**Background**
A workshop sells travelling dressing cases in the manner of about 1860 to private customers. They want a locked vanity box that holds their toilet things and jewellery, travels by car or train, and stands on a dressing table. We expect to make 40 a year, to order.

**Goals**
- Hold thirteen vessels: four bottles of at least 250 ml, two wide-mouthed jars of at least 200 ml and seven covered boxes for dry things, one of which takes a 165 mm brush. Bottles and jars must not leak when tipped.
- Hold four manicure tools, each 72 mm long and 6 mm thick.
- Provide two jewellery drawers, each at least 240 x 140 x 25 mm inside. One has no visible pull. At a concealed release of 15 N or less it comes half its length out by itself, with 0.5 kg in it.
- Provide a mirror showing at least 280 x 140 mm, usable at the case and away from it.
- One turn of one key secures everything.
- The open lid stands by itself and leans back to no more than 105 degrees.

**Constraints**
- Shut, the case is at most 500 mm wide, 260 mm deep and 250 mm high.
- With bottles and jars filled, it weighs at most 13 kg.
- It slides into a close travelling cover, so nothing may project from its ends, front or top.
- It is lifted by hand. One handle alone must hold twice the filled weight.
- Any panel that opens out over the table must bear 80 N at its free edge.
- In travel, no vessel may lift more than 5 mm from its place.
- It lives in heated rooms in winter and damp ones in summer.
- The cost of making one, with tooling spread over the first year's cases, should stay under 4,000 euros.

---

**What the brief amounts to**

The liquids alone weigh about 1.4 kg (4 x 0.25 + 2 x 0.2), so mass will be tight. That leaves 11.6 kg for the case with its vessels empty. Twice the permitted 13 kg is 255 N, so I design each handle for 260 N. The other load cases are 80 N on an open panel and 0.5 kg in the self-opening drawer.

**Tall vessels at the ends**

The first question is whether bottles stand above the drawers or beside them. Above them, a bottle must be about 70 mm square to hold 250 ml under the 250 mm height limit. Six such vessels and the boxes then nearly fill the permitted plan. A case at all three limits has over a quarter more outer surface than one of 440 x 230 x 223 mm, and that is wall to carry.

I stand the bottles and jars in a column at each end, three to a side, beside the drawers. Between the columns is a bay 280 mm wide, with two drawers below and a lift-out tray of seven boxes above. From the floor up, bottles 57 mm square would hold about 320 ml and jars about 250 ml, and add 0.55 kg. So each stands on a 27 mm block of hard foam: a bottle holds about 257 ml and a jar about 204 ml.

The tray has 1 mm of room all round. Its longer tilted diagonals, 185.8 and 279.2 mm, still clear the 186 x 280 mm bay, so it can't wedge.

**One lock for lid and drawers**

Drawers in an exposed front need locks of their own, and the brief allows one turn of one key. A lift-off panel hides them but has to be put somewhere. I choose a front that drops forward. The lock sits in its top edge, and two links on the lid enter it. Locked, the links hold the lid down and the front upright, and the front covers the drawers.

With the lid up, a small knob behind the front lowers a sprung hook by 3 mm and frees the front.

The front is 19 mm thick. A recess 9 mm deep in its back takes the manicure tools in leather loops and leaves 10 mm of wood.

**A front that bears a hand**

The front turns on two brass hinges with 4 mm pins and stops level, 4 mm above the table. Its edge is then 145 mm from the pins, so 80 N gives 11.6 N m, or 5.8 N m a hinge. I estimate about 120 MPa in the brass.

Each hinge plate is held by two M3 screws from below. Levering about the plate's front seat, the rear one pulls 40 N x 157 / 50 = about 126 N. A felt strip along the floor's edge closes the gap at the front's round heel and slows its fall.

**The drawer that comes out by itself**

The lower drawer loads two leaf springs as it is pushed home, and a catch under its rear snaps over a bronze latch on the floor. A button in the rear rim, reached only with the lid up, presses a rod down on the latch. It moves 4 mm at an estimated 14.4 N at most.

The springs are 21 mm wide and store about 0.26 J, of which rubbing at their tips leaves an estimated 0.236 J. At a friction of 0.3 this moves 0.236 / (0.3 x 9.81 x 0.09) = 0.89 kg of drawer and contents through 90 mm. The upper drawer has a plain cup pull.

**Lid and mirror**

The lid opens to 93 degrees, where all of it lies behind the hinge pins and its weight holds it against two curved stays. No point of it is more than 83 mm behind the base's rear edge, while the lower case's mid-depth is 110 mm in front of that edge. As the lid is also the lighter part, the case doesn't tip.

A mirror fixed in the lid can't be taken to a window, and the vessels would need a loose packing pad as well. I make the mirror removable and pad its back. One edge stands behind a 5 mm lip, and a spring catch laps the other by 3.5 mm. It fits either way round. With the padded side out it lies 2 mm over the box covers and 3 mm over the caps.

**Keeping liquids in**

Each bottle has a ground glass stopper with a 1 in 10 taper. The screwed cap presses it down through a 3 mm cork pad, squeezed by a fifth. Jar lids screw down on cork liners. Boxes hold dry things, so their covers only push on over felt.

**Flush handles**

A standing handle would catch in the cover, so the grip folds into a brass box let into each end. The box is 9.5 mm deep and leaves 3.5 mm of the 13 mm wall behind it.

Swung out, the grip bears on the mouth of its bed, 20 mm from the middle of the bar. At 260 N each arm sees 130 x 20 / 59 mm³ = 44 MPa. The short lever behind the mouth puts about 740 N on each 3 mm pin, which is in double shear at 53 MPa.

**Materials and processes for forty a year**

Solid rosewood throughout would cost too much, so the walls are mahogany with 0.5 mm rosewood veneer. Walls are routed, which asks for round inside corners; veneer is cut by laser. Bottom, lid top, partitions and tray are plywood, which moves little with damp. All plywood but the bottom, which carries the front's hinges, is poplar, as a denser kind would add 0.55 kg.

Quarter-round brass of 5 mm radius protects the edges. Brass uprights on the case run across the grain and stop 0.5 mm short of the rim, so the wood can shrink that far before they stand proud. On 150 mm of quarter-sawn mahogany, 0.5 / (150 x 0.0017) = 2% less moisture uses that up, and a heated winter can take more, so the gap must grow.

Silver fittings would break the cost aim; gilt brass gives the look. Mirror frame and box covers are gilt aluminium, as brass would add 0.85 kg there. The frame's screw bosses are aluminium too, glued with epoxy to spots left free of gilding. Dies for hinge leaves would be spread over only 80 of each shape, so leaves and handles are milled from free-cutting brass, and box covers from aluminium. Caps and collars are turned. Flat plates, stays and leaf springs are cut by laser, and the springs then bent.

**Bought parts and assembly**

Glass, mirror glass, lock and key, manicure tools, screws and pins are bought.

1. Fit felt, brake and latch to the bottom, and springs and button rod to the back.
2. Add partitions, shelves, dividers, the rail with its hook, and the sides with their handles.
3. Fit bindings, base leather, foam blocks, linings and drawers.
4. Complete the front and screw it on from below, through holes in the base leather.
5. Fit the hinges and hang the finished lid. Stand the mirror in it before screwing on its catch.
6. Load the tray and vessels.

**Check against the brief**

- Size: met, 440 x 234 x 223 mm over the hinge knuckles (limit 500 x 260 x 250). Ends, front and top are flush.
- Mass: not shown yet, estimated at 11.3 kg with empty vessels and 12.8 kg filled to the shoulder, against 13 kg. With a brass mirror frame and box covers, vessels standing on the floor and denser plywood it would be 14.7 kg, or 1.7 kg too much; 14.7 - 0.85 - 0.55 - 0.55 = 12.75 kg. This leaves about 0.2 kg for larger grips; each saving has to be confirmed by weighing.
- Vessels: met in number, thirteen, and for the 165 mm brush, as the long box is 187 mm inside. As drawn, bottles hold about 257 ml and jars about 204 ml; walls 0.4 mm thicker would take a bottle below 250 ml, so least contents of 250 and 200 ml must be ordered. Tightness is to be tested.
- Manicure tools: met, four loops in a recess 88 mm high and 9 mm deep for tools of 72 x 6 mm.
- Drawers: met for size, 267 x 156 x 28 mm inside (at least 240 x 140 x 25). Leaf springs 16 mm wide would bring the lower one out only about 72 mm instead of 90 with 0.5 kg. At 21 mm they give 72 x 21 / 16 = 94 mm and at most 11 x 21 / 16 = 14.4 N at the button. Both pass by only about 5% on guesses, so travel and release force are to be tested, and so is the brake on the bottom, which must still stop the drawer when empty.
- Mirror: met, with 323 x 162 mm clear before the arched end (at least 280 x 140). It has no strut, so away from the case it must be held or leant.
- One key: met, as one bolt holds both links, and these the lid and front.
- Lid: met, 93 degrees of the 105 allowed.
- Handle: missed, as the grip doesn't take a whole hand. The design load of 260 N covers twice the estimated filled weight, 2 x 12.8 x 9.81 = 251 N. The larger grips, the peg for the mirror, the larger gap at the brass uprights and the fastening of the tray's small pads aren't in the model yet, and all hold up its release. Strength is to be tested.
- Open front, 80 N: to be tested. It tips the case with 80 x 0.157 = 12.6 N m, while the filled weight at mid-depth resists with 12.8 x 9.81 x 0.094 = 11.8 N m; what the open lid adds and the lowered front takes away has to be worked out, also with empty vessels.
- Vessels in travel: 2 to 3 mm of lift at rest with the mirror's padded side out. How far the boxes sink into the pad under knocks is to be tested. Missed with the glass outward: the covers have 8 mm under the frame and 11.5 mm under the glass. A peg on the case must then stop the lid from shutting; only the padded back gets holes for it, two of them, as the arch can lie at either end. The peg's place, clear of the glass, and the room it needs in the holes as the lid swings have to be worked out.
- Damp and heat: to be tested, once the gap at the brass uprights is larger. In the worst case the drawer latch releases with only about 0.3 mm to spare.
- Cost: not costed; prices, with tooling over 40 cases, must be summed against 4,000 euros before release. Veneer, gilt brass and milling without dies serve it.

Also open: the handle opening is only 56 x 16 mm, room for fingers but not a whole hand. So that nobody drops the case, the grip must grow to take one, and its bar and box be worked out again. The two small pads over the tray's wells have 19 mm above them and can fall out if the case is turned over. They need a fastening, which the model lacks so far.

design.py (build123d, millimetres) builds the pieces and their assembly, and ends with product, the parts list, where each made piece names the folder of its shop programs. Part 1 of 3:

FILE: design.py
"""Brass-bound dressing case: drop front, two drawers, a mirror in the lid and thirteen cut-glass containers."""
from math import asin, cos, degrees, radians, tan

from build123d import *


CUT, BOTH = Mode.SUBTRACT, (1, -1)
UP, DOWN, RIGHT, LEFT, FORE, AFT = (0, 0, 1), (0, 0, -1), (1, 0, 0), (-1, 0, 0), (0, -1, 0), (0, 1, 0)

# Fits and screw holes
TIGHT, SLIP, FREE = -0.02, 0.02, 0.1  # on the holes for pressed, pushed and running pins
GLUE_LINE, LET_IN = 0.05, 0.1  # a side, in joints and round fittings
PILOT_D, LONG_PILOT, SHORT_PILOT, PAN_PILOT, CLEAR_D = 2.1, 17, 10.5, 7, 3.2

HALF_W, HALF_D, RIM, LID_H = 220, 115, 158, 65
WALL, FRONT_T, RAIL_T, SEAM, BIND = 13, 19, 12, 0.3, 5
IN_X, IN_Y, LAP = HALF_W - WALL, HALF_D - WALL, WALL - BIND
BIND_X, BIND_Y, FRONT_X = HALF_W - BIND, HALF_D - BIND, IN_X - SEAM
RAIL_Y, RAIL_BACK = FRONT_T + RAIL_T / 2 - HALF_D, FRONT_T + RAIL_T - HALF_D
WIDE_LINE, FINE_LINE = (0, 3.5), (6.5, 1.5)  # set-in and width of the inlay; the fine line is a cutter wide
INLAY_T, INLAY_EDGE = 1.5, 10
PLY, PANEL, CLOTH, VENEER, HOUSING, MITRE, HAUNCH, ROUTER_R = 9, 6, 1, 0.5, 3, 4, 8, 3
FOOT = 3  # the base leather keeps the swinging edge of the front off the table
FLOOR, SKIRT, LID_IN = FOOT + PLY, FOOT + BIND, LID_H - VENEER - PLY
SILL_FELT = (2 * IN_X, 10, 3)  # squeezed by a fifth against the round heel of the front, it shuts the gap there and brakes the front
SILL_Y = FRONT_T - HALF_D + 0.8 * SILL_FELT[2]
TOP_VENEER = (2 * BIND_X, BIND_Y, VENEER)
END_GAP, BRAD_D, BRAD_L, BRADS = 0.5, 1.2, 10, (-55, 0, 55)  # brass across the grain stops short of the rim, and the binding is pinned
LONG_LINING, END_LINING = (2 * (IN_X - CLOTH), LID_IN, CLOTH), (2 * IN_Y, LID_IN, CLOTH)
SIDE_SCREWS, BACK_SCREWS = (-60, 10, 80), (-180, -60, 60, 180)  # up through the bottom
BOTTOM_SCREWS = [(s * (IN_X + LAP / 2), y) for s in BOTH for y in SIDE_SCREWS] + [(x, IN_Y + LAP / 2) for x in BACK_SCREWS]

# Interior
BAY, MID_Y = 140, (RAIL_BACK + IN_Y) / 2
DIVIDER_T, TONGUE_TOP, CELL_TOP = 3, 84, 150
CELL = (IN_X - BAY - PANEL, (IN_Y - RAIL_BACK - 2 * DIVIDER_T) / 3)  # for a bottle or a jar
CELL_PITCH = CELL[1] + DIVIDER_T
DIVIDER_YS = [RAIL_BACK - DIVIDER_T / 2 + k * CELL_PITCH for k in range(3)]
GUIDE, SHELF = (IN_Y - RAIL_BACK, 10, 16), (2 * (BAY + PANEL / 3), IN_Y + HOUSING - RAIL_Y, PANEL)
DRAWER_X, DRAWER_L, DRAWER_H, DRAWER_BACK, HEADROOM = BAY - 0.4, 180, 33, 92, 0.8
END_T, SIDE_T, BASE_T, END_LAP = 12, 6, 4, 4
PULL_D, PULL_MOUTH, PULL_WALL, PULL_Z = 23, 17, 1, (DRAWER_H + BASE_T) / 2
DRAWER_BOTTOM, DRAWER_STOP = (2 * DRAWER_X - SIDE_T, DRAWER_L - 2 * END_LAP, BASE_T), (240, IN_Y - DRAWER_BACK, 11)
DRAWER_LINING = (2 * (DRAWER_X - SIDE_T), DRAWER_L - 2 * END_T, CLOTH)
DRAWER_ZS = [FLOOR + GUIDE[2] + k * (DRAWER_H + HEADROOM + PANEL) for k in range(2)]
SHELF_ZS = [z + DRAWER_H + HEADROOM for z in DRAWER_ZS]
TRAY_TOP, TRAY_T, TRAY_DEEP, WELL, PLUG = 156, 25, 21, (26, 42), 5
TRAY = (1 - BAY, RAIL_BACK + 1, BAY - 1, IN_Y - 1)  # even its diagonals clear the bay, so it can't wedge
TAB_FOOT, TAB_H, TAB_HOLE = 20, 46, 16
TAB = (24, 1.5, [(TAB_FOOT - 1.5, 90, 1.5), (TAB_H - 3, 0, 0)])  # a bent strip is (width, thickness, runs), a run (length, bend after it, inside radius)
DECK, GUIDE_ZS = SHELF_ZS[1] + PANEL, (FLOOR, TRAY_TOP - CLOTH - TRAY_T - GUIDE[2])
TOOL_PAD, TOOL_PAD_Z, TOOL_DEEP, TOOL_D, TOOL_XS, LOOP_AT = (200, 88, CLOTH, 10), 74, 9, 6, (-66, -22, 22, 66), (-10.7, -34)

# Quadrant hinges
OPEN, HINGE_Y, HINGE_PIN = 93, HALF_D + 1, 3
LEAF_T, ARM_W, ARM_L, KNUCKLE, KNUCKLE_END = 3, 10, 62, 9, BIND_X - 0.5
ARM_T = 4  # the arm is thicker, as the stay pulls on it
LEAF_START = KNUCKLE_END - 5 * KNUCKLE
LEAF_SCREWS, LEAF_SCREW_Y, ARM_SCREW = (175, 188, 201), HALF_D - WALL / 2, (IN_X + ARM_W / 2, HINGE_Y - 50)
HINGE_SCREWS = [(x, LEAF_SCREW_Y) for x in LEAF_SCREWS] + [ARM_SCREW]
STAY_X, STAY_T, STAY_IN, STAY_OUT = 213, 3, 28, 36
STAY_TAIL, STAY_POCKET, STAY_NOTCH, CROSS_PIN = 15, 33, 4, 2  # degrees below the rim, mortises down and into the back, stop pins
STAY_PIN = ((STAY_IN + STAY_OUT) / 2, -ARM_T - CROSS_PIN / 2)
STAY_DROP = degrees(asin(STAY_POCKET / STAY_OUT)) - STAY_TAIL  # the loose stay sinks until it stands on the floor of its mortise

# Lock and catch of the front
PLATE_T, LOCK_PLATE, CATCH_PLATE, KNOB_D, KNOB_H = 2.5, (82, 9), (44, RAIL_T), 6, 5
LINK_XS, LINK_SCREWS, LOCK_SCREWS, CATCH_SCREWS = (-14, 14), (-29, 0, 29), (-35, 35), (-15, 15)
KEYHOLE_Z, SHIELD_T, LINK_T = 137.5, 0.8, 2
SHIELD = [(0, 6.5), (1.8, 5.7), (2.5, 3.5), (5, 4), (8, 3), (6.5, -3), (3.5, -7.5), (4.2, -9), (5.5, -10.5), (2, -12), (0, -15)]
LOCK, BOLT_ENDS, THROW = (50, 7.6, 32), (-20.5, 23.5), 3.5
HOOK_Z, HOOK_ROOM, BARB_Z, BARB_L, PLUNGER_D, PLUNGER_Z, STROKE = 138, 9, RAIL_T / 2 + PLATE_T + SEAM, 5.3, 7, 133, 3
SPRING_D, WIRE, COILS, SPRING_L, SPRING_FREE = 6.4, 0.6, 10, 21, 28
KEEPER, KEEPER_Z, KEEPER_SCREWS = (78, 15), HOOK_Z - 2.9, (-33, 33)

# Stop hinges of the front: level, the bridge of each leaf bears under a plate that is screwed to the bottom
DROP, ROLL_R, EYE_R, PIVOT_PIN, PIVOT_X, PIVOT_PLAY = 90, 10, 4, 4, 121, 0.2
PIVOT_Y, PIVOT_Z = FRONT_T - ROLL_R - HALF_D, FOOT + ROLL_R
PIVOT_PLATE, PIVOT_LEAF = (20, 70), (32, 55)  # width, and length from the pin
PIVOT_BOLTS, PIVOT_SCREWS = (24, 62), ((-9, 48), (9, 48), (0, 25))
SILL_BOLTS = [(s * PIVOT_X, PIVOT_Y + y) for s in BOTH for y in PIVOT_BOLTS]

# Flush handles
HANDLE_Z, GRIP_X, GRIP_BAR, GRIP_LOW, GRIP_AXIS, GRIP_GAP = 114, 36, 8, -18, 9.5, 0.4  # the hairline round the grip is widened to clear the milled corners
HANDLE_BOX, FACE_T, BOX_T, GRIP_T, BED_DEEP, NAIL_DEEP = (-43, -22, 43, 16), 1.5, 9.5, 7, 7.2, 3
GRIP_PIN, GRIP_PIN_L, HEEL_R, HANDLE_TAP = 3, 20, 3, 5.5
HANDLE_SCREWS = [(s * x, y) for s in BOTH for x, y in ((39.7, -3), (16, 11))]  # at the edges of the recess, where the wood is backed
CARTOUCHE = [(0, 25.5), (11, 18), (24, 15.5), (30, 15.5), (37, 16.5), (38.5, 27), (44.5, 21), (45.5, 6), (56, 0.2), (60.5, 0), (56, -0.2),
             (46.5, -4), (43, -13), (40.5, -21.5), (30.5, -22), (26, -27), (20, -27), (9, -24), (0, -29)]

# Sprung drawer
ROD_D, ROD_Y, ROD_PIN_Z, ROD_CHANNEL, PUSH = 5, HALF_D - WALL / 2, 144, 9.5, 4
LATCH_Y, LATCH_ROOT, LATCH_RISE, ROOT_SCREWS = -16, 34, 10, (6, 21)
LATCH = (18, 1.2, [(LATCH_ROOT, LATCH_RISE, 3), (92, 0, 0)])
ROD_Z = FLOOR + LATCH[1] + (ROD_Y - LATCH_Y - LATCH_ROOT) * tan(radians(LATCH_RISE))
TOOTH_W, TOOTH_DROP, TOOTH_SCREWS = 8, 3.5, ((-9, 12), (9, 12))
BRAKE, BRAKE_Y = (60, 15, 10), -55  # felt that the tooth runs into when the drawer is two thirds out
EJECTOR_X, EJECTOR_ROOT, EJECTOR_Z = 10, 30, DRAWER_ZS[0] + DRAWER_H / 2
EJECTOR = (21, 0.8, [(EJECTOR_ROOT, 6, 4), (87.5, -30, 4), (6, 0, 0)])
LOOP = (8, 1, [(6, 90, 1), (1, -180, TOOL_D / 2 - 0.3), (1, 90, 1), (6, 0, 0)])
LATCH_FREE, EJECTOR_FREE, LIFTER_FREE = 1, 12, 5  # degrees that the springs are bent further than they sit

# Mirror; heights count from the inside of the lid's top
FRAME_T, FRAME_R, SIGHT_END, SIGHT_HALF, BAND, MEDALLION_X, SCROLL_X, SCROLL_PITCH = 3, 1.5, 186, 81, 15, -185, -114, 88
FRAME_END, FRAME_HALF = IN_X - CLOTH - 0.5, IN_Y - CLOTH - 0.5  # plain margins run on to the linings
ARCH = [(-133, FRAME_HALF), (-197, 54), (-FRAME_END, 0)]
SIGHT = [(-137, SIGHT_HALF), (-169, 24), (-165, 16), (-161, 0)]
LEDGE_H, GLASS_T, CARD_T, GLASS_LAP, BOSS_D = 10.5, 2, 0.5, 3.5, 6
FRAME_Z = LEDGE_H + CLOTH + PLY + FRAME_T
BOSSES = [(x, y * s) for x, y in ((-188, 40), (10, 92.5), (196, 91)) for s in BOTH]
LIP_W, LIP_H, LIP_R, LIP_Z = 14, 5, 2, FRAME_Z + 0.6 + CLOTH
LIP_LINING = (LONG_LINING[0], CLOTH, [(LIP_Z - 2, 90, 1), (LIP_H - LIP_R - 2, -90, LIP_R), (LIP_W - 2 * LIP_R, -90, LIP_R), (LIP_H - LIP_R - 2, 90, 1),
                                      (LID_IN - LIP_Z - LIP_W - 2, 0, 0)])

# The mirror stands behind the lip and under a spring catch, either way round: for travel its padded back lies over the fittings
TILT, LEDGE, MIRROR_PAD = 15, (260, LEDGE_H - CLOTH, 10), (280, 140, 6, 10)
NOSE, NOSE_OUT, NOSE_X = (16, 12), 4.5, 33
NOSE_Z = FRAME_Z + SEAM + NOSE[1] / 2
CLIP_PLATE, CLIP_SCREWS, CLIP_ROOM = (-70, -NOSE[1] / 2, 70, NOSE[1]), (-63, -53, 63), 9
CLIP, CLIP_T, CLIP_ROOT, CLIP_BEND = (-68, -NOSE[1] / 2, 45, NOSE[1] / 2), 1.2, -37, 4
LIFTER, LIFTER_AT = (9, 0.5, [(EJECTOR_ROOT, 12, 2), (47.5, -24, 2), (4, 0, 0)]), (-77, 85)
WALLET, GUSSET_T = (300, 130, CLOTH, 5), 2

COLUMN_X, BOTTLE_W, JAR_D = IN_X - CELL[0] / 2, 57, 57
BLOCK_H, PLINTH_H = 27, 12  # the foam block under each vessel keeps it to the volume asked
STAND_Z = FLOOR + BLOCK_H + CLOTH
SHOULDER_Z, NECK_Z, CAP_Z, CAP_TOP, CAP_D = 154, 163, 165, 187, 38
JAR_COLLAR_Z, JAR_LID_Z, JAR_LID_D = 174, 177, 45
CAP_THREAD, JAR_THREAD, PITCH, THREAD_L = 24, 40, 1, 5  # M24 x 1 and M40 x 1, shut in five turns
COLLAR_T, CROWN_T, MOUTH_Z, CORK_T, GLASS_PLAY = 2, 1.5, CAP_Z + THREAD_L, 3, 0.4
SEAL_Z = CAP_TOP - CROWN_T - 0.8 * CORK_T  # jar mouths and stoppers squeeze the cork by a fifth
STOPPER_D, STOPPER_L, STOPPER_HEAD, TAPER = 12.5, 13, (17, 6), 1 / 10  # stopper and neck are ground together
COVER_TOP, COVER_H, COVER_T, BEAD_H, BEAD_OUT, REEDS, REED_DEEP = 182, 10, 1.5, 4, 0.75, (-5, -8), 0.5
FELT_H, FELT_T, FELT_Z, FELT_SQUEEZE = 4, 1.5, -5, 0.25  # a band of soft felt makes each cover a push fit
LONG, WIDE, NARROW, SMALL = (200, 48), (112, 62), (112, 40), (53, 40)
LONG_Y, ROW_Y, WIDE_X, NARROW_X, SMALL_Y = -57, 34, 106, 46, (WIDE[0] - SMALL[0]) / 2
BOXES = {LONG: [Pos(0, LONG_Y)], WIDE: [Location((s * WIDE_X, ROW_Y), 90) for s in BOTH],
         NARROW: [Location((s * NARROW_X, ROW_Y), 90) for s in BOTH], SMALL: [Location((0, ROW_Y + s * SMALL_Y), 90) for s in BOTH]}
CUSHION, CUSHION_EDGE, CUSHION_RISE, CUSHIONS = (40, 54), 2, 6, [(s * 122, -55) for s in BOTH]
GLASS_WALL, DIAMOND, RELIEF = 4, 11, 1.2
CAP_ORNAMENT, LID_ORNAMENT = (9, 2.3), (10, 3)  # radii of the ring and of the curls round it
BOLD, MEDIUM, FINE = 1.6, 1.2, 0.8


# ---- Shared features

def rect(x0, y0, x1, y1, r=0, grow=0, mode=Mode.ADD):
    """A rectangle from corner to corner."""
    size = abs(x1 - x0) + 2 * grow, abs(y1 - y0) + 2 * grow
    with Locations(((x0 + x1) / 2, (y0 + y1) / 2)):
        return RectangleRounded(*size, r, mode=mode) if r else Rectangle(*size, mode=mode)


def around(size, x=0, y=0):
    return x - size[0] / 2, y - size[1] / 2, x + size[0] / 2, y + size[1] / 2


def slab(corners, depth, r=0, on=Plane.XY, grow=0, mode=Mode.ADD):
    """A rectangle sketched on a face and extruded behind it."""
    with BuildSketch(on) as outline:
        rect(*corners, r, grow)
    extrude(outline.sketch, -depth, mode=mode)


def pocket(corners, depth, r=0, on=Plane.XY, grow=0):
    slab(corners, depth, r, on, grow, CUT)


def holes(points, d, depth=None, sink=0, on=Plane.XY):
    with Locations(on), Locations(*points):
        return CounterSinkHole(d / 2, sink / 2, depth, 90) if sink else Hole(d / 2, depth)


def screw_holes(points):
    holes(points, CLEAR_D, sink=6)  # 3 mm countersunk wood screws


def bolt_holes(points, on):
    holes(points, 3.4, sink=6.72, on=on)  # ISO 10642 M3


def pilots(points, depth, on=Plane.XY):
    holes(points, PILOT_D, depth, on=on)


def foot_pilots(places):
    holes([(x, WALL - LAP / 2) for x in places], 1.8, 12, on=rim(FLOOR))  # 2.5 mm wood screws


def turned(*outline, rounds=()):
    """Revolves (radius, z) corners about z; rounds are (corner's number, radius)."""
    with BuildSketch(Plane.XZ) as half:
        Polygon(*outline, align=None)
        for k, radius in rounds:
            fillet(half.vertices().sort_by_distance(outline[k])[0], radius)
    revolve(half.sketch, Axis.Z)


def bent(width, t, runs):
    """A strip that starts along +x on z = 0; positive bends turn up."""
    at = Plane.XY
    for length, angle, radius in runs:
        slab((0, -width / 2, length, width / 2), -t, on=at)
        at = Plane(at.location * Pos(length, 0))
        if angle:
            centre = Pos(0, 0, radius + t if angle > 0 else -radius)
            with BuildSketch(Plane(at.origin, at.y_dir, at.x_dir)) as section:
                rect(-width / 2, 0, width / 2, t)
            revolve(section.sketch, Axis((at.location * centre).position, at.y_dir * -angle), abs(angle))
            at = Plane(at.location * centre * Rot(0, -angle, 0) * centre.inverse())


def sleeve(size, high, t):
    """A strip folded to a rectangle of this outside size; its ends meet in the middle of a side."""
    a, b = (s - 4 * t for s in size)
    return high, t, [(a / 2, 90, t), (b, 90, t), (a, 90, t), (b, 90, t), (a / 2 - LET_IN, 0, 0)]


def shaped(points, grow=0, hollows=0):
    """A symmetric outline of arcs; its points are rounded to the smallest cutter"""
    with BuildSketch() as outline:
        with BuildLine():
            for k in range(0, len(points) - 2, 2):
                ThreePointArc(*points[k:k + 3])
            mirror(about=Plane.YZ)
        make_face()
        offset(amount=0.8 + grow + hollows)
        if hollows:
            offset(amount=-hollows)
    return outline.sketch


def keyhole(y=0, mode=Mode.ADD):
    with Locations((0, y)):
        Circle(2.5, mode=mode)
        rect(-1.3, -8.5, 1.3, 0, 1.2, mode=mode)


def handed(builder, hand):
    return builder.part if hand > 0 else mirror(builder.part, Plane.YZ)


def rim(y=0):
    """A wall has its outer face on z = 0 and its rim toward +y; on the rim, y counts inward."""
    return Plane((0, y, 0), RIGHT, AFT)


def inner(t):
    """The inner face of a wall, with the outer face's x and y; cuts on it have negative depths."""
    return Plane.XY.offset(-t)


def behind(t, y=0):
    """The far face, seen from behind."""
    return Plane((0, y, -t), LEFT, DOWN)


# ---- Engraving: an ornament is a list of (line, places)

def flourish(at, *turns):
    """A line that sets out along +x; a turn is (radius, angle)."""
    way = (1, 0)
    with BuildLine() as line:
        for turn in turns:
            arc = JernArc(at, way, *turn)
            at, way = arc @ 1, arc % 1
    return line.wire()


def curl(r):
    return flourish((0, -r), *[(r * share, 180) for share in (1, 0.7, 0.4)])


def scroll(length, r, hand=1):
    with BuildLine() as line:
        add(Pos(length / 2 - r, 0) * curl(r))
        TangentArc((length / 2 - r, -r), (0, 0), tangent=(-1, 0))
        add(line.line.rotate(Axis.Z, 180))
    return line.wire() if hand > 0 else line.wire().mirror(Plane.XZ)


def sprig():
    with BuildLine() as line:
        CenterArc((0, 0), 2, 0, 250)
    return line.wire()


def border(size, inset=0.9):
    line = Wire.make_rect(size[0] - 2 * inset, size[1] - 2 * inset)
    return line.fillet_2d(1, line.vertices()), [Pos()]


def engrave(ornament, width):
    cuts = []
    for line, places in ornament:
        outline = Face(line.offset_2d(width / 2), [line.offset_2d(-width / 2)] if line.is_closed else [])
        groove = Solid.extrude(outline, (0, 0, -width / 4))
        cuts += [place * groove for place in places]
    add(cuts, mode=CUT)


def cover_ornament(size):
    length, field = size[0], size[1] - 10
    ring, rows = 8 if size == SMALL else 10, round(field / 25)
    room = length / 2 - ring - 6
    count = round(room / 9.5)
    steps = [(side * (ring + 1 + room * (k + 0.5) / count), field * ((row + 0.5) / rows - 0.5), side * (-1) ** (k + row))
             for side in BOTH for k in range(count) for row in range(rows)]
    return [border(size, 3), (Wire.make_circle(ring), [Pos()]),
            (curl(4), [Rot(0, 0, turn) * Pos(x, field / 2 - 6) for turn in (0, 180) for x in (-5.5, 5.5) if size == WIDE]),
            *[(scroll(field / rows - 2, 3.5 if size == LONG else 4, hand), [Location((x, y), 90) for x, y, h in steps if h == hand]) for hand in BOTH]]


def cap_ornament(ring, r):
    return [(Wire.make_circle(ring), [Pos()]), (curl(r), PolarLocations(ring + r + 1.2, 10).local_locations)]


def frame_ornament():
    ornament, y = [(Wire.make_circle(r), [Pos(MEDALLION_X, 0)]) for r in (14, 17)], SIGHT_HALF + BAND / 2
    straps = [Location((MEDALLION_X - 2, s * 45), s * 76) for s in BOTH]  # loops whose tails cross
    ornament += [(flourish((-17, -7), (24, 45), (24, -45), (7, -180), (24, -38)), straps), (flourish((-17, 7), (24, -38)), straps),
                 (curl(4), [place * Pos(x, 0) for place in straps for x in (17, -18)])]
    for hand in BOTH:
        long = [Pos(SCROLL_X + k * SCROLL_PITCH, hand * y * (-1) ** k) for k in range(4)] + [Location((SIGHT_END + BAND / 2, hand * 50), 90)]
        short = [Pos(SCROLL_X + (k + 0.5) * SCROLL_PITCH, -hand * y * (-1) ** k) for k in range(3)] + [Location((-160, hand * 83), hand * 26)]
        ornament += [(scroll(52, 5, hand), long), (scroll(31, 5, hand), short),
                     (sprig(), [place * Rot(0, 0, turn) * Pos(x, hand * rise) for place in long for turn in (0, 180) for x, rise in ((5, 3), (12, 1.5))]),
                     (curl(5), [Pos(SIGHT_END - 2, hand * y), Pos(SIGHT_END + BAND / 2, hand * 12)]),
                     (curl(3), [Pos(MEDALLION_X - 13, hand * 20), Pos(MEDALLION_X + 9, hand * 21)])]
    return ornament


def leaf_ornament(hand=1):
    crosses = [((a + b) / 2, LEAF_SCREW_Y - 0.5) for a, b in zip(LEAF_SCREWS, LEAF_SCREWS[1:])]
    crosses += [(ARM_SCREW[0], HINGE_Y - y) for y in (10, 20, 41.5, 57.5)]
    return [(Wire([Edge.make_line((-2, -2.8 * s), (2, 2.8 * s))]), [Pos(hand * (x - IN_X), y - HINGE_Y) for x, y in crosses]) for s in BOTH]

def stay_ornament(face):
    lines = [Wire([Edge.make_circle(r, start_angle=4 - OPEN / 2, end_angle=OPEN / 2 - 4)]) for r in (STAY_IN + 1.5, STAY_OUT - 1.5)]
    return [(line, [Rot(0, 0, OPEN / 2) * Rot(90 - 90 * face, 0, 0) * Pos(0, 0, STAY_T / 2)]) for line in lines]


# ---- Carcass

def make_core(wall):
    """The board of a wall, without its veneer."""
    with BuildPart() as core:
        split(wall, inner(VENEER), Keep.BOTTOM)
    return core.part


def make_veneer(wall, field=0):
    """The inlay parts the veneer of a front into border (0), band (1) and panel (2)."""
    with BuildPart() as veneer:
        split(wall, inner(VENEER), Keep.TOP)
    return veneer.solids().sort_by(Axis.Y)[field]


def hinge_seat(y):
    """The recess for a leaf's arm, and the mortise for the stay."""
    pocket((HINGE_Y - ARM_L, WALL - ARM_W, HINGE_Y, 2 * WALL), ARM_T, 1.5, rim(y), LET_IN)
    pocket((HINGE_Y - STAY_OUT - 4, HALF_W - STAY_X - 3.5, IN_Y + STAY_NOTCH, HALF_W - STAY_X + 3.5), STAY_POCKET, 3.2, rim(y))
    pilots([(ARM_SCREW[1], HALF_W - ARM_SCREW[0])], LONG_PILOT, rim(y))

def knuckle_seats(y):
    for s in BOTH:
        pocket((s * LEAF_START, 0, s * HALF_W, WALL), LEAF_T, on=rim(y), grow=LET_IN)
        pocket((s * (STAY_X - 3.5), y - STAY_POCKET - ROUTER_R, s * HALF_W, y + WALL), -STAY_NOTCH, ROUTER_R, inner(WALL))
        pilots([(s * x, WALL / 2) for x in LEAF_SCREWS], LONG_PILOT, rim(y))


def inlay_grooves(edge, top):
    for set_in, width in (WIDE_LINE, FINE_LINE):
        x, y = FRONT_X - set_in, edge + INLAY_EDGE + set_in
        pocket((-x - 0.75, y, x + 0.75, y + width), INLAY_T, 0.76, grow=GLUE_LINE)
        for s in BOTH:
            pocket((s * x, y + 0.5, s * (x - width), top), INLAY_T, grow=GLUE_LINE)


def make_side(hand):
    toe = RAIL_BACK - HOUSING
    with BuildPart() as side:
        slab((-BIND_Y, SKIRT, BIND_Y, RIM), BIND)
        with BuildSketch(inner(BIND)) as core:  # leaves the rebates for back, bottom and binding
            Polygon((-HALF_D, SKIRT), (-BIND_Y, SKIRT), (-BIND_Y, FOOT), (toe, FOOT), (toe, FLOOR), (IN_Y, FLOOR), (IN_Y, RIM), (-HALF_D, RIM), align=None)
            fillet(core.vertices().sort_by_distance((toe, FLOOR))[0], ROUTER_R)
        extrude(amount=-LAP)
        for y in DIVIDER_YS:
            pocket((y - DIVIDER_T / 2, 0, y + DIVIDER_T / 2, TONGUE_TOP + 2), -HOUSING, 1.5, inner(WALL), GLUE_LINE)
        pocket((RAIL_Y, DECK - ROUTER_R, RAIL_BACK, RIM - HAUNCH + ROUTER_R), -2 * HOUSING, ROUTER_R, inner(WALL), GLUE_LINE)
        handle = Plane((0, HANDLE_Z, 0))
        extrude(handle * shaped(CARTOUCHE, LET_IN, 0.8), FACE_T, both=True, mode=CUT)
        pocket(HANDLE_BOX, BOX_T, 5, handle, LET_IN)
        bolt_holes(HANDLE_SCREWS, behind(WALL, HANDLE_Z))
        foot_pilots(SIDE_SCREWS)
        hinge_seat(RIM)
    return handed(side, hand)


def make_back():
    with BuildPart() as back:
        slab((-BIND_X, SKIRT, BIND_X, RIM), WALL)
        pocket((-HALF_W, 0, HALF_W, FLOOR), -LAP, on=inner(WALL))
        for z in SHELF_ZS:
            pocket((-BAY - PANEL, z, BAY + PANEL, z + PANEL), -HOUSING, ROUTER_R, inner(WALL), GLUE_LINE)
        pocket((-4, 0, 4, ROD_PIN_Z - 16), -ROD_CHANNEL, 3.5, inner(WALL))  # channel, slot and bore of the button rod
        pocket((-1.25, ROD_PIN_Z - PUSH - CROSS_PIN / 2, 1.25, ROD_PIN_Z + CROSS_PIN / 2), -5, 1.2, inner(WALL))
        holes([(0, WALL / 2)], ROD_D + 0.3, 36, on=rim(RIM))
        pilots([(s * (EJECTOR_X + x), EJECTOR_Z) for s in BOTH for x in ROOT_SCREWS], SHORT_PILOT, inner(WALL))
        foot_pilots(BACK_SCREWS)
        knuckle_seats(RIM)
    return back.part


def make_drop_front():
    with BuildPart() as front:
        slab((-FRONT_X, FOOT, FRONT_X, RIM), FRONT_T)
        fillet(edges().sort_by_distance((0, FOOT, -FRONT_T))[0], ROLL_R)  # heel
        pocket((-HALF_W, 0, HALF_W, SKIRT), BIND)
        inlay_grooves(FOOT, RIM)
        extrude(Pos(0, KEYHOLE_Z) * shaped(SHIELD, LET_IN), SHIELD_T, both=True, mode=CUT)
        with BuildSketch():
            keyhole(KEYHOLE_Z)
        extrude(amount=-4, mode=CUT)
        pocket(around(LOCK_PLATE, 0, WALL / 2), PLATE_T, 1, rim(RIM), LET_IN)
        pocket(around(LOCK, 0, WALL / 2), PLATE_T + LOCK[2], 4, rim(RIM), 0.25)
        pilots([(x, WALL / 2) for x in LOCK_SCREWS], LONG_PILOT, rim(RIM))
        pocket(around(TOOL_PAD, 0, TOOL_PAD_Z), -TOOL_DEEP, TOOL_PAD[3], inner(FRONT_T), LET_IN)
        pocket(around(KEEPER, 0, KEEPER_Z), -PLATE_T, 1, inner(FRONT_T), LET_IN)
        pocket(around((10, 14), 0, KEEPER_Z), -HOOK_ROOM, ROUTER_R, inner(FRONT_T))  # room for the hook
        pilots([(x, KEEPER_Z) for x in KEEPER_SCREWS], SHORT_PILOT, inner(FRONT_T))
        for s in BOTH:
            seat, half = Plane((s * PIVOT_X, PIVOT_Z, -FRONT_T), LEFT, DOWN), PIVOT_LEAF[0] / 2
            for top, depth in ((PIVOT_LEAF[1], EYE_R), (ROLL_R, ROLL_R + EYE_R + SEAM)):
                pocket((-half, -2 * ROLL_R, half, top), depth, ROUTER_R, seat, LET_IN)
            pilots(PIVOT_SCREWS, LONG_PILOT - 1, seat)
    return front.part


def make_bottom():
    with BuildPart() as bottom:
        with BuildSketch() as plan:
            rect(-BIND_X, RAIL_BACK + 1, BIND_X, BIND_Y)
            rect(-IN_X, SILL_Y, IN_X, 0)
            fillet([plan.vertices().sort_by_distance((s * IN_X, RAIL_BACK + 1))[0] for s in BOTH], ROUTER_R)
        extrude(amount=-PLY)
        for s in BOTH:
            pocket((s * BAY, -HALF_D, s * (BAY + PANEL), HALF_D), HOUSING, grow=GLUE_LINE)
        bolt_holes([(0, LATCH_Y + y) for y in ROOT_SCREWS] + SILL_BOLTS, behind(PLY))
        holes(BOTTOM_SCREWS, 2.7, sink=5, on=behind(PLY))
    return bottom.part


def make_base_cover():
    with BuildPart() as cover:
        slab((-BIND_X, SILL_Y, BIND_X, BIND_Y), -FOOT)
        holes(SILL_BOLTS, 8)  # the front is unscrewed through these
    return cover.part


def make_rail():
    with BuildPart() as rail:
        slab((-IN_X, DECK, IN_X, RIM), RAIL_T)
        slab((-IN_X - 2 * HOUSING, DECK, IN_X + 2 * HOUSING, RIM - HAUNCH), RAIL_T / 2, on=inner(RAIL_T / 2))  # tenons
        pocket(around(CATCH_PLATE, 0, RAIL_T / 2), PLATE_T, on=rim(RIM), grow=LET_IN)
        holes([(0, RAIL_T / 2)], PLUNGER_D + 0.3, RIM - PLUNGER_Z + SPRING_L, on=rim(RIM))
        pocket((-1.7, HOOK_Z - STROKE - 1.5, 1.7, HOOK_Z + 2), 4, 1.6)
        pilots([(x, RAIL_T / 2) for x in CATCH_SCREWS], LONG_PILOT, rim(RIM))
    return rail.part


def make_partition(hand):
    with BuildPart() as partition:
        slab((RAIL_Y, FLOOR - HOUSING, IN_Y, TRAY_TOP), PANEL)
        pocket((-HALF_D, DECK - ROUTER_R, RAIL_BACK, 2 * RIM), PANEL, ROUTER_R)
        for y, top in zip(DIVIDER_YS, (DECK, RIM, RIM)):
            pocket((y - DIVIDER_T / 2, 0, y + DIVIDER_T / 2, top + 2), PANEL / 3, 1.5, grow=GLUE_LINE)
        for z, high in [(z, PANEL) for z in SHELF_ZS] + [(z, GUIDE[2]) for z in GUIDE_ZS]:
            pocket((-HALF_D, z, HALF_D, z + high), -PANEL / 3, on=inner(PANEL), grow=GLUE_LINE)
        pocket((MID_Y - TAB[0] / 2, GUIDE_ZS[1] + GUIDE[2], MID_Y + TAB[0] / 2, RIM), -PANEL / 3, on=inner(PANEL), grow=2)  # clears the tray's tab
    return handed(partition, hand)


def make_divider(top=CELL_TOP):
    with BuildPart() as divider:
        with BuildSketch():
            rect(BAY + PANEL * 2 / 3 - IN_X, FLOOR, 0, top)
            rect(0, FLOOR, HOUSING, TONGUE_TOP)
        extrude(amount=DIVIDER_T / 2, both=True)
    return divider.part


def make_sheet(length, width, t, r=0):
    """Any plain board, strip or lining, lying on z = 0."""
    with BuildPart() as sheet:
        slab(around((length, width)), -t, r)
    return sheet.part


def make_strip(width, t, runs):
    """Any plain folded lining, band or loop."""
    with BuildPart() as strip:
        bent(width, t, runs)
    return strip.part


def brad_seat(z):
    """A brad goes in beside the mitre line, so that it misses the corner joint."""
    return Rot(0, 0, 45) * Pos(BIND - 0.1, 0.7, z) * Rot(0, 90, 0)


def make_binding(length, brads=()):
    with BuildPart() as binding:
        with BuildSketch():
            Circle(BIND)
            rect(0, 0, BIND, BIND, mode=Mode.INTERSECT)
        extrude(amount=length / 2, both=True)
        for z in brads:
            holes([(0, 0)], BRAD_D, sink=2, on=Plane(brad_seat(z)))
    return binding.part


def make_corner():
    with BuildPart() as corner:
        with BuildSketch(Plane.XZ):
            Circle(BIND)
            rect(0, 0, BIND, LAP)
            rect(0, -BIND, BIND, LAP, mode=Mode.INTERSECT)
        revolve(revolution_arc=90)
    return corner.part


# ---- Lid

def make_lid_side(hand):
    with BuildPart() as side:
        slab((-BIND_Y, BIND - LID_H, BIND_Y, 0), WALL)
        pocket((IN_Y, -LID_H, HALF_D, 0), -LAP, on=inner(WALL))
        pocket((-HALF_D, -LID_H, HALF_D, -LID_IN), -LAP, on=inner(WALL))
        pocket((-HALF_D, -LID_H, -IN_Y, -MITRE), -LAP, ROUTER_R, inner(WALL))
        with BuildSketch(rim()):
            Polygon((-IN_Y, WALL), (-BIND_Y, WALL), (-BIND_Y, BIND), align=None)
        extrude(amount=-MITRE - ROUTER_R, mode=CUT)
        hinge_seat(0)
    return handed(side, hand)


def lid_wall():
    slab((-BIND_X, BIND - LID_H, BIND_X, 0), WALL)
    pocket((-HALF_W, -LID_H, HALF_W, -LID_IN), -LAP, on=inner(WALL))


def clip_seat():
    """The face of the mirror catch's plate, flush with the lining of the lid's front."""
    return Plane((NOSE_X, NOSE_Z - LID_IN, -WALL - CLOTH), LEFT, DOWN)


def make_lid_front():
    with BuildPart() as front:
        lid_wall()
        with BuildSketch(rim()):
            Polygon((IN_X, WALL), (BIND_X, BIND), (BIND_X, WALL), align=None)
            mirror(about=Plane.YZ)
        extrude(amount=MITRE + ROUTER_R, both=True, mode=CUT)
        inlay_grooves(-LID_H, 0)
        pocket(around(LOCK_PLATE, 0, WALL / 2), PLATE_T, 1, rim(), LET_IN)
        pilots([(x, WALL / 2) for x in LINK_SCREWS], LONG_PILOT, rim())
        pocket(CLIP_PLATE, PLATE_T, ROUTER_R, clip_seat(), LET_IN)
        pocket(CLIP, PLATE_T + CLIP_T, ROUTER_R, clip_seat(), 0.5)
        pocket((CLIP_ROOT + 0.5, *CLIP[1:]), CLOTH + CLIP_ROOM, ROUTER_R, clip_seat(), 0.5)
        pilots([(x, 0) for x in CLIP_SCREWS], SHORT_PILOT, clip_seat())
    return front.part


def make_lid_back():
    with BuildPart() as back:
        lid_wall()
        knuckle_seats(0)
        holes([(0, WALL / 2)], ROD_D + 2, PUSH + 1, on=rim())  # clears the drawer button
    return back.part


def make_lid_top():
    with BuildPart() as top:
        slab((-BIND_X, -BIND_Y, BIND_X, BIND_Y), PLY)
        pilots([(x, 0) for x in ROOT_SCREWS], PAN_PILOT, Plane(Pos(LIFTER_AT)))
    return top.part


def make_long_lining():
    with BuildPart() as lining:
        add(make_sheet(*LONG_LINING))
        pocket(CLIP_PLATE, -CLOTH, ROUTER_R, Plane((-NOSE_X, NOSE_Z - LID_IN / 2, 0)), LET_IN)
    return lining.part


def make_top_lining():
    with BuildPart() as lining:
        add(make_sheet(2 * (IN_X - CLOTH), 2 * (IN_Y - CLOTH), CLOTH))
        pocket((0, -LIFTER[0] / 2, EJECTOR_ROOT + 6, LIFTER[0] / 2), -CLOTH, 1, Plane(Pos(LIFTER_AT)), 0.5)
    return lining.part


def make_mirror_lip():
    with BuildPart() as lip:
        slab((CLOTH - IN_X, LIP_Z, IN_X - CLOTH, LIP_Z + LIP_W), -LIP_H)
        fillet(edges().filter_by(Axis.X).group_by(Axis.Z)[-1], LIP_R)
    return lip.part


def make_wallet_gusset():
    with BuildPart() as gusset:
        slab(around(WALLET), -GUSSET_T, WALLET[3])
        pocket((*around(WALLET)[:3], WALLET[1]), -GUSSET_T, 5, grow=-10)
    return gusset.part


# ---- Mirror

def arched(arcs, end, inset=0):
    with BuildSketch() as outline:
        with BuildLine():
            edge = Line((end, arcs[0][1]), arcs[0])
            for point in arcs[1:-1]:
                edge = TangentArc(edge @ 1, point, tangent=edge % 1)
            ThreePointArc(arcs[-2], arcs[-1], (arcs[-2][0], -arcs[-2][1]))
            mirror([e for e in edges() if e.center().Y > 1], Plane.XZ)
            Line((end, arcs[0][1]), (end, -arcs[0][1]))
        make_face()
        if inset:
            offset(amount=-inset)
    return outline.sketch


def pane(grow=0):
    """The outline of the mirror glass."""
    half = SIGHT_HALF + GLASS_LAP
    rect(-178, -half, 0, half, 36, grow)
    rect(-100, -half, SIGHT_END + GLASS_LAP, half, 8, grow)


def make_mirror_frame():
    with BuildPart() as frame:
        with BuildSketch():
            add(arched(ARCH, FRAME_END))
            add(arched(SIGHT, 10), mode=CUT)
            rect(0, -SIGHT_HALF, SIGHT_END - 5, SIGHT_HALF, 5, mode=CUT)
            rect(0, 5 - SIGHT_HALF, SIGHT_END, SIGHT_HALF - 5, 5, mode=CUT)
        extrude(amount=FRAME_T, dir=DOWN)
        fillet(edges().group_by(Axis.Z)[-1], FRAME_R)
        engrave(frame_ornament(), BOLD)
    return frame.part


def make_mirror_back():
    with BuildPart() as back:
        extrude(arched(ARCH, FRAME_END, CLOTH), PLY, dir=DOWN)
        with BuildSketch():
            pane(1)
        extrude(amount=-GLASS_T - 2 * CARD_T, mode=CUT)
        holes(BOSSES, BOSS_D + 1, BOSS_D)
        bolt_holes([(-x, y) for x, y in BOSSES], behind(PLY))
    return back.part


def padded_back(cloth):
    """The back and its pad, bare or covered; the velvet bridges the corner between them."""
    with BuildPart() as back:
        extrude(arched(ARCH, FRAME_END, CLOTH - cloth), PLY + cloth, dir=DOWN)
        slab(around(MIRROR_PAD), PLY + MIRROR_PAD[2] + cloth, MIRROR_PAD[3] + cloth, grow=cloth)
        fillet(faces().filter_by(Axis.Z).sort_by(Axis.Z)[1].inner_wires()[0].edges(), 5 - cloth)
    return back.part


def make_mirror_velvet():
    covered, bare = padded_back(CLOTH), padded_back(0)
    with BuildPart() as velvet:
        add(covered)
        add(bare, mode=CUT)
    return velvet.part


def make_mirror_glass():
    with BuildPart() as glass:
        with BuildSketch():
            pane()
        extrude(amount=-GLASS_T)
    return glass.part


def make_mirror_spacer():
    with BuildPart() as spacer:
        with BuildSketch():
            pane(0.5)
            offset(amount=-GLASS_LAP, mode=CUT)
        extrude(amount=-CARD_T)
    return spacer.part


def make_frame_boss():
    with BuildPart() as boss:
        turned((1.5, -BOSS_D), (BOSS_D / 2, -BOSS_D), (BOSS_D / 2, 0), (1.5, 0))
    return boss.part


def make_clip_plate():
    """The end of its notch takes the mirror's weight off the catch."""
    with BuildPart() as clip_plate:
        slab(CLIP_PLATE, PLATE_T, ROUTER_R)
        pocket((NOSE_X - NOSE[0] / 2 - 1, -NOSE[1], NOSE_X + NOSE[0] / 2 + 1, NOSE[1] / 2 + 0.2), PLATE_T, 0.5)
        screw_holes([(x, 0) for x in CLIP_SCREWS])
    return clip_plate.part


def make_mirror_clip():
    with BuildPart() as clip:
        slab(CLIP, CLIP_T, ROUTER_R)
        holes([(x, 0) for x in CLIP_SCREWS[:2]], CLEAR_D)
    return clip.part


def make_mirror_catch():
    """Square behind, with a ramp in front that is also its button."""
    half = NOSE[1] / 2
    with BuildPart() as catch:
        with BuildSketch(Plane.YZ):
            Polygon((-half, -PLATE_T), (half, -PLATE_T), (half, 0), (1 - half, NOSE_OUT), (-half, NOSE_OUT), align=None)
        extrude(amount=NOSE[0] / 2, both=True)
    return catch.part

# ---- Hinges, lock, catch and handles

def make_hinge_leaf(hand):
    """The outer leaf has three knuckles and grips the pin in the middle one; the inner leaf has two, and turns on it."""
    start, end, rear = LEAF_START - IN_X, KNUCKLE_END - IN_X, IN_Y - HINGE_Y
    with BuildPart() as leaf:
        with BuildSketch() as plan:
            rect(start, rear, end, -LEAF_T - 0.9)
            rect(0, -ARM_L, ARM_W, BIND_Y - 0.5 - HINGE_Y, 1.5)
            fillet(plan.vertices().sort_by_distance((0, rear))[0], 0.8)
        extrude(amount=-LEAF_T)
        slab((0, -ARM_L, ARM_W, rear - 0.5), ARM_T, 1.5)
        pocket((STAY_X - IN_X - STAY_T / 2, -STAY_OUT - 0.4, STAY_X - IN_X + STAY_T / 2, 0.7 - STAY_IN), ARM_T, 0.8, grow=0.2)
        for k, fit in ((0, SLIP), (2, TIGHT), (4, SLIP)) if hand > 0 else ((1, FREE), (3, FREE)):
            play = 0 if hand > 0 else FREE
            with BuildSketch(Plane.YZ.offset(start + k * KNUCKLE + play)):
                Circle(LEAF_T)
                rect(-2 * LEAF_T, -LEAF_T, 0, 0)
                Circle((HINGE_PIN + fit) / 2, mode=CUT)
            extrude(amount=KNUCKLE - 2 * play)
        screw_holes([(x - IN_X, y - HINGE_Y) for x, y in HINGE_SCREWS])
        engrave(leaf_ornament(), FINE)
    return handed(leaf, hand)

def make_stay():
    with BuildPart() as stay:
        with BuildSketch():
            Circle(STAY_OUT)
            Circle(STAY_IN, mode=CUT)
            Polygon((0, 0), *[Vector(2 * STAY_OUT, 0).rotate(Axis.Z, a) for a in (-STAY_TAIL, 45, OPEN + 8)], align=None, mode=Mode.INTERSECT)
            with Locations(Rot(0, 0, OPEN)):
                rect(STAY_IN - 2.5, ARM_T, STAY_OUT + 2, ARM_T + 2.5)  # head behind the upper leaf
        extrude(amount=STAY_T / 2, both=True)
        holes([STAY_PIN], CROSS_PIN + TIGHT)
        engrave(stay_ornament(1) + stay_ornament(-1), FINE)
    return stay.part


def plate(size, screws, r=1):
    slab(around(size), PLATE_T, r)
    screw_holes([(x, 0) for x in screws])


def make_lock_plate():
    with BuildPart() as lock_plate:
        plate(LOCK_PLATE, LOCK_SCREWS)
        for x in LINK_XS:
            pocket(around((7.4, 3.3), x), PLATE_T)
        engrave([border(LOCK_PLATE)], FINE)
    return lock_plate.part


def make_link_plate():
    with BuildPart() as link_plate:
        plate(LOCK_PLATE, LINK_SCREWS)
        for x in LINK_XS:
            pocket(around((6, LINK_T), x), PLATE_T, grow=LET_IN)
        engrave([border(LOCK_PLATE)], FINE)
    return link_plate.part


def make_link():
    with BuildPart() as link:
        with BuildSketch():
            rect(-3, -PLATE_T, 3, 8.5)
            rect(-0.5, 1, 5, 5.8, 0.3, mode=CUT)
        extrude(amount=LINK_T / 2, both=True)
    return link.part


def make_lock_case():
    with BuildPart() as case:
        slab(around(LOCK), LOCK[2], 3.7)
        for half, deep in ((1.5, 12.1), (1.9, 5.2)):
            pocket((BOLT_ENDS[0] - THROW, -half, BOLT_ENDS[1], half), -deep, on=inner(12.1))
        with BuildSketch(Plane.XZ.offset(LOCK[1] / 2)):
            keyhole(KEYHOLE_Z + PLATE_T - RIM)
            with Locations((0, KEYHOLE_Z + PLATE_T - RIM)):
                Circle(1, mode=CUT)
        extrude(amount=-6.5, mode=CUT)
    return case.part


def make_lock_bolt():
    with BuildPart() as bolt:
        slab((BOLT_ENDS[0], -1.8, BOLT_ENDS[1], 1.8), 5, on=inner(7))
        with BuildSketch(Plane.XZ):
            for x in LINK_XS:
                rect(x + 7, -7, x + 9.5, -0.2)
                rect(x + THROW, -2.8, x + 9.5, -0.2)
        extrude(amount=1.4, both=True)
    return bolt.part


def make_key():
    with BuildPart() as key:
        with BuildSketch(), Locations((0, 12)):
            Circle(7)
            Circle(4.5, mode=CUT)
        extrude(amount=2.3, both=True)
        with BuildSketch(Plane.XZ.offset(-6)):
            Circle(2.2)
            Circle(1.1, mode=CUT)
        extrude(amount=24)
        slab((1.5, -18, 8, -14), 2.2, on=Plane.XY.offset(1.1))
    return key.part


def make_escutcheon():
    with BuildPart() as escutcheon:
        with BuildSketch():
            add(shaped(SHIELD))
            keyhole(mode=CUT)
        extrude(amount=SHIELD_T, dir=DOWN)
    return escutcheon.part


def make_catch_plate():
    with BuildPart() as catch_plate:
        plate(CATCH_PLATE, CATCH_SCREWS, 0.5)
        holes([(0, 0)], KNOB_D + 0.3)
        engrave([border(CATCH_PLATE)], FINE)
    return catch_plate.part


def make_catch_plunger():
    shoulder, top = RIM - PLATE_T - PLUNGER_Z, RIM + KNOB_H - PLUNGER_Z
    with BuildPart() as plunger:
        turned((0, 0), (PLUNGER_D / 2, 0), (PLUNGER_D / 2, shoulder), (KNOB_D / 2, shoulder), (KNOB_D / 2, top), (0, top), rounds=[(4, 2)])
        holes([(0, HOOK_Z - PLUNGER_Z)], 3, on=Plane.XZ)
    return plunger.part


def make_catch_hook():
    with BuildPart() as hook:
        turned((0, -3), (1.5, -3), (1.5, BARB_Z), (3, BARB_Z), (3, BARB_Z + 0.3), (1.2, BARB_Z + BARB_L), (0, BARB_Z + BARB_L))  # 20 degree ramp
    return hook.part


def make_catch_spring():
    with BuildPart() as spring:
        turned((SPRING_D / 2 - WIRE, 0), (SPRING_D / 2, 0), (SPRING_D / 2, SPRING_L), (SPRING_D / 2 - WIRE, SPRING_L))
    return spring.part


def make_keeper():
    with BuildPart() as keeper:
        plate(KEEPER, KEEPER_SCREWS)
        pocket(around((8, 9)), PLATE_T, 3.2)
    return keeper.part


def make_pivot_plate():
    half, length, top = PIVOT_PLATE[0] / 2, PIVOT_PLATE[1], Plane.XY.offset(EYE_R)
    with BuildPart() as pivot_plate:
        slab((-half, 0, half, length), EYE_R, on=top)
        slab((-half, SILL_Y - PIVOT_Y, half, length), PIVOT_Z - FLOOR)
        Cylinder(EYE_R, 2 * half, rotation=(0, 90, 0))
        holes([(0, 0)], PIVOT_PIN + FREE, on=Plane.YZ)
        holes([(0, y) for y in PIVOT_BOLTS], 3, on=top)
    return pivot_plate.part


def make_pivot_leaf():
    half, fork, deep = PIVOT_LEAF[0] / 2, PIVOT_PLATE[0] / 2 + PIVOT_PLAY, ROLL_R + EYE_R
    with BuildPart() as leaf:
        for top, depth in ((PIVOT_LEAF[1], EYE_R), (ROLL_R, deep)):
            slab((-half, -ROLL_R, half, top), depth, ROUTER_R)
        slab((-half, -ROLL_R, half, 0), deep)
        fillet(edges().sort_by_distance((0, -ROLL_R, 0))[0], ROLL_R)
        pocket((-fork, -EYE_R - 1, fork, EYE_R + 1), deep, 1.6)
        pocket((-fork, -ROLL_R, fork, 0), ROLL_R)  # down to the bridge
        holes([(0, -ROLL_R)], PIVOT_PIN + TIGHT, on=Plane.YZ)
        screw_holes(PIVOT_SCREWS)
    return leaf.part


def make_handle_plate():
    """Plate and box in one; the swung-out grip bears on the upper wall of its bed, and the wood shuts its pins in."""
    with BuildPart() as face:
        extrude(shaped(CARTOUCHE, hollows=0.8), FACE_T, dir=DOWN)
        slab(HANDLE_BOX, BOX_T, 5)
        with BuildSketch() as bed:
            rect(-GRIP_X, GRIP_LOW, GRIP_X, GRIP_AXIS + GRIP_T / 2 + FREE - GRIP_GAP, grow=GRIP_GAP)
            rect(-GRIP_X, GRIP_LOW, GRIP_X, GRIP_X, grow=-GRIP_BAR - GRIP_GAP, mode=CUT)
            fillet(bed.vertices().filter_by(lambda v: v.Y < 0), 1.6)
            fillet(bed.vertices().group_by(Axis.Y)[-1], 0.76)
        extrude(amount=-BED_DEEP, mode=CUT)
        pocket(around((12, 6), 0, GRIP_LOW), NAIL_DEEP, 2.9)  # nail notch
        holes(HANDLE_SCREWS, 3, HANDLE_TAP, on=behind(BOX_T))
        holes(HANDLE_SCREWS, 2.5, HANDLE_TAP + 1.5, on=behind(BOX_T))
        for s in BOTH:
            holes([(GRIP_AXIS, -GRIP_T / 2)], GRIP_PIN + SLIP, GRIP_PIN_L + 0.5, on=Plane.YZ.offset(s * HANDLE_BOX[2]))
    return face.part


def make_grip():
    top = GRIP_AXIS + HEEL_R
    with BuildPart() as grip:
        slab((-GRIP_X, GRIP_LOW, GRIP_X, top), GRIP_T)
        pocket((-GRIP_X, GRIP_LOW, GRIP_X, 2 * top), GRIP_T, 1.5, grow=-GRIP_BAR)
        back = edges().group_by(Axis.Z)[0].filter_by_position(Axis.X, 1 - GRIP_X, GRIP_X - 1)  # it lies on the fingers
        fillet(back + edges().filter_by(Axis.X).group_by(Axis.Y)[-1].group_by(Axis.Z)[-1], HEEL_R)
        slab((-GRIP_X, GRIP_LOW, GRIP_X, 2 * top), GRIP_T, 1.5, mode=Mode.INTERSECT)
        holes([(GRIP_AXIS, -GRIP_T / 2)], GRIP_PIN + FREE, on=Plane.YZ)
    return grip.part


# ---- Drawers, tray and tools

def make_drawer_end(pull=False, tooth=False):
    with BuildPart() as end:
        slab((-DRAWER_X, 0, DRAWER_X, DRAWER_H), END_LAP)
        slab((SIDE_T - DRAWER_X, BASE_T, DRAWER_X - SIDE_T, DRAWER_H), END_T)
        if pull:
            holes([(0, PULL_Z)], PULL_D)
        if tooth:
            pilots(TOOTH_SCREWS, SHORT_PILOT - PLATE_T)
    return end.part


def make_drawer_side():
    with BuildPart() as side:
        slab((END_LAP - DRAWER_L / 2, 0, DRAWER_L / 2 - END_LAP, DRAWER_H), SIDE_T)
        pocket((-DRAWER_L, 0, DRAWER_L, BASE_T), -SIDE_T / 2, on=inner(SIDE_T))
    return side.part


def make_drawer_pull():
    """A closed cup; the fingertip hooks behind the lip of its mouth."""
    r, mouth, bore, t = PULL_D / 2 - GLUE_LINE, PULL_MOUTH / 2, PULL_D / 2 - PULL_WALL, PULL_WALL
    with BuildPart() as pull:
        turned((0, -END_T), (r, -END_T), (r, 0), (r + 2, 0), (r + 2, t), (mouth, t), (mouth, -t), (bore, -t), (bore, t - END_T), (0, t - END_T))
    return pull.part


def make_drawer_catch():
    with BuildPart() as catch:
        slab((-15, 6, 15, 18), PLATE_T, 2)
        slab((-TOOTH_W / 2, -TOOTH_DROP, TOOTH_W / 2, 8), PLATE_T, 0.5)
        screw_holes(TOOTH_SCREWS)
    return catch.part


def make_drawer_latch():
    leg = Plane(Pos(LATCH_ROOT, 0) * Rot(0, -LATCH_RISE, 0))
    hook = (DRAWER_BACK - LATCH_Y - LATCH_ROOT) / cos(radians(LATCH_RISE))
    with BuildPart() as latch:
        bent(*LATCH)
        with BuildSketch(leg):
            rect(hook, -TOOTH_W / 2 - 1, hook + 5, TOOTH_W / 2 + 1)
            for s in BOTH:
                rect(hook + 9, s * 3, hook + 30, s * LATCH[0], 1)
        extrude(amount=2, both=True, mode=CUT)
        holes([(x, 0) for x in ROOT_SCREWS], CLEAR_D)
    return latch.part


def make_drawer_brake():
    with BuildPart() as brake:
        with BuildSketch() as side:
            rect(-BRAKE[0] / 2, 0, BRAKE[0] / 2, BRAKE[1])
            fillet(side.vertices().group_by(Axis.Y)[-1], 12)
        extrude(amount=BRAKE[2] / 2, both=True)
    return brake.part


def make_leaf_spring(strip):
    with BuildPart() as spring:
        bent(*strip)
        holes([(x, 0) for x in ROOT_SCREWS], CLEAR_D)
    return spring.part


def make_button_rod():
    length = RIM + PUSH - ROD_Z
    with BuildPart() as rod:
        turned((0, 0), (ROD_D / 2, 0), (ROD_D / 2, length), (0, length), rounds=[(1, 2.3), (2, 1.5)])
        holes([(0, ROD_PIN_Z - ROD_Z)], CROSS_PIN + TIGHT, on=Plane.XZ)
    return rod.part


def tray_pockets(lined, mode):
    """The pockets for the boxes and the two wells, bare or inside the velvet."""
    for size, places in BOXES.items():
        for place in places:
            slab(around(size), TRAY_DEEP, 4 - lined, Plane(place).offset(lined), -1 - lined, mode)
    for place in CUSHIONS:
        slab(around(WELL, *place), TRAY_DEEP, 4 - lined, Plane.XY.offset(lined), CLOTH - lined, mode)


def make_tray():
    with BuildPart() as tray:
        slab(TRAY, TRAY_T)
        tray_pockets(0, CUT)
        for s in BOTH:
            pocket(around((2 * TAB_FOOT, TAB[0]), s * TRAY[2], MID_Y), -TAB[1], ROUTER_R, inner(TRAY_T), 1)
    return tray.part


def make_tray_velvet():
    with BuildPart() as velvet:
        slab(TRAY, -CLOTH)
        tray_pockets(0, Mode.ADD)
        tray_pockets(CLOTH, CUT)
    return velvet.part


def make_tray_tab():
    r = TAB[0] / 2
    with BuildPart() as tab:
        bent(*TAB)
        with BuildSketch(Plane.YZ), Locations((0, TAB_H - r)):
            rect(-r, 0, r, r)
            Circle(r, mode=CUT)
            Circle(TAB_HOLE / 2)
        extrude(amount=2 * TAB_FOOT, mode=CUT)
    return tab.part


def cushion(grow):
    """A pillow, arched both ways."""
    for plane, size, mode in ((Plane.XZ, CUSHION[0], Mode.ADD), (Plane.YZ, CUSHION[1], Mode.INTERSECT)):
        with BuildSketch(plane) as arch:
            with Locations((0, CUSHION_EDGE + CUSHION_RISE - cushion_radius(size))):
                Circle(cushion_radius(size) + grow)
            rect(-size / 2 - grow, 0, size / 2 + grow, size, mode=Mode.INTERSECT)
        extrude(arch.sketch, CUSHION[1], both=True, mode=mode)


def cushion_radius(size):
    return size ** 2 / (8 * CUSHION_RISE) + CUSHION_RISE / 2


def make_cushion_core():
    with BuildPart() as core:
        cushion(0)
        slab(around(WELL), PLUG, 4, grow=-0.3)  # plugs the well
    return core.part


def make_cushion_velvet():
    core = make_cushion_core()
    with BuildPart() as velvet:
        cushion(CLOTH)
        add(core, mode=CUT)
    return velvet.part


def make_manicure_tool():
    with BuildPart() as tool:
        turned((0, 0), (TOOL_D / 2, 0), (TOOL_D / 2, 25), (2, 42), (1, 42), (0.3, 72), (0, 72), rounds=[(1, 2)])
    return tool.part
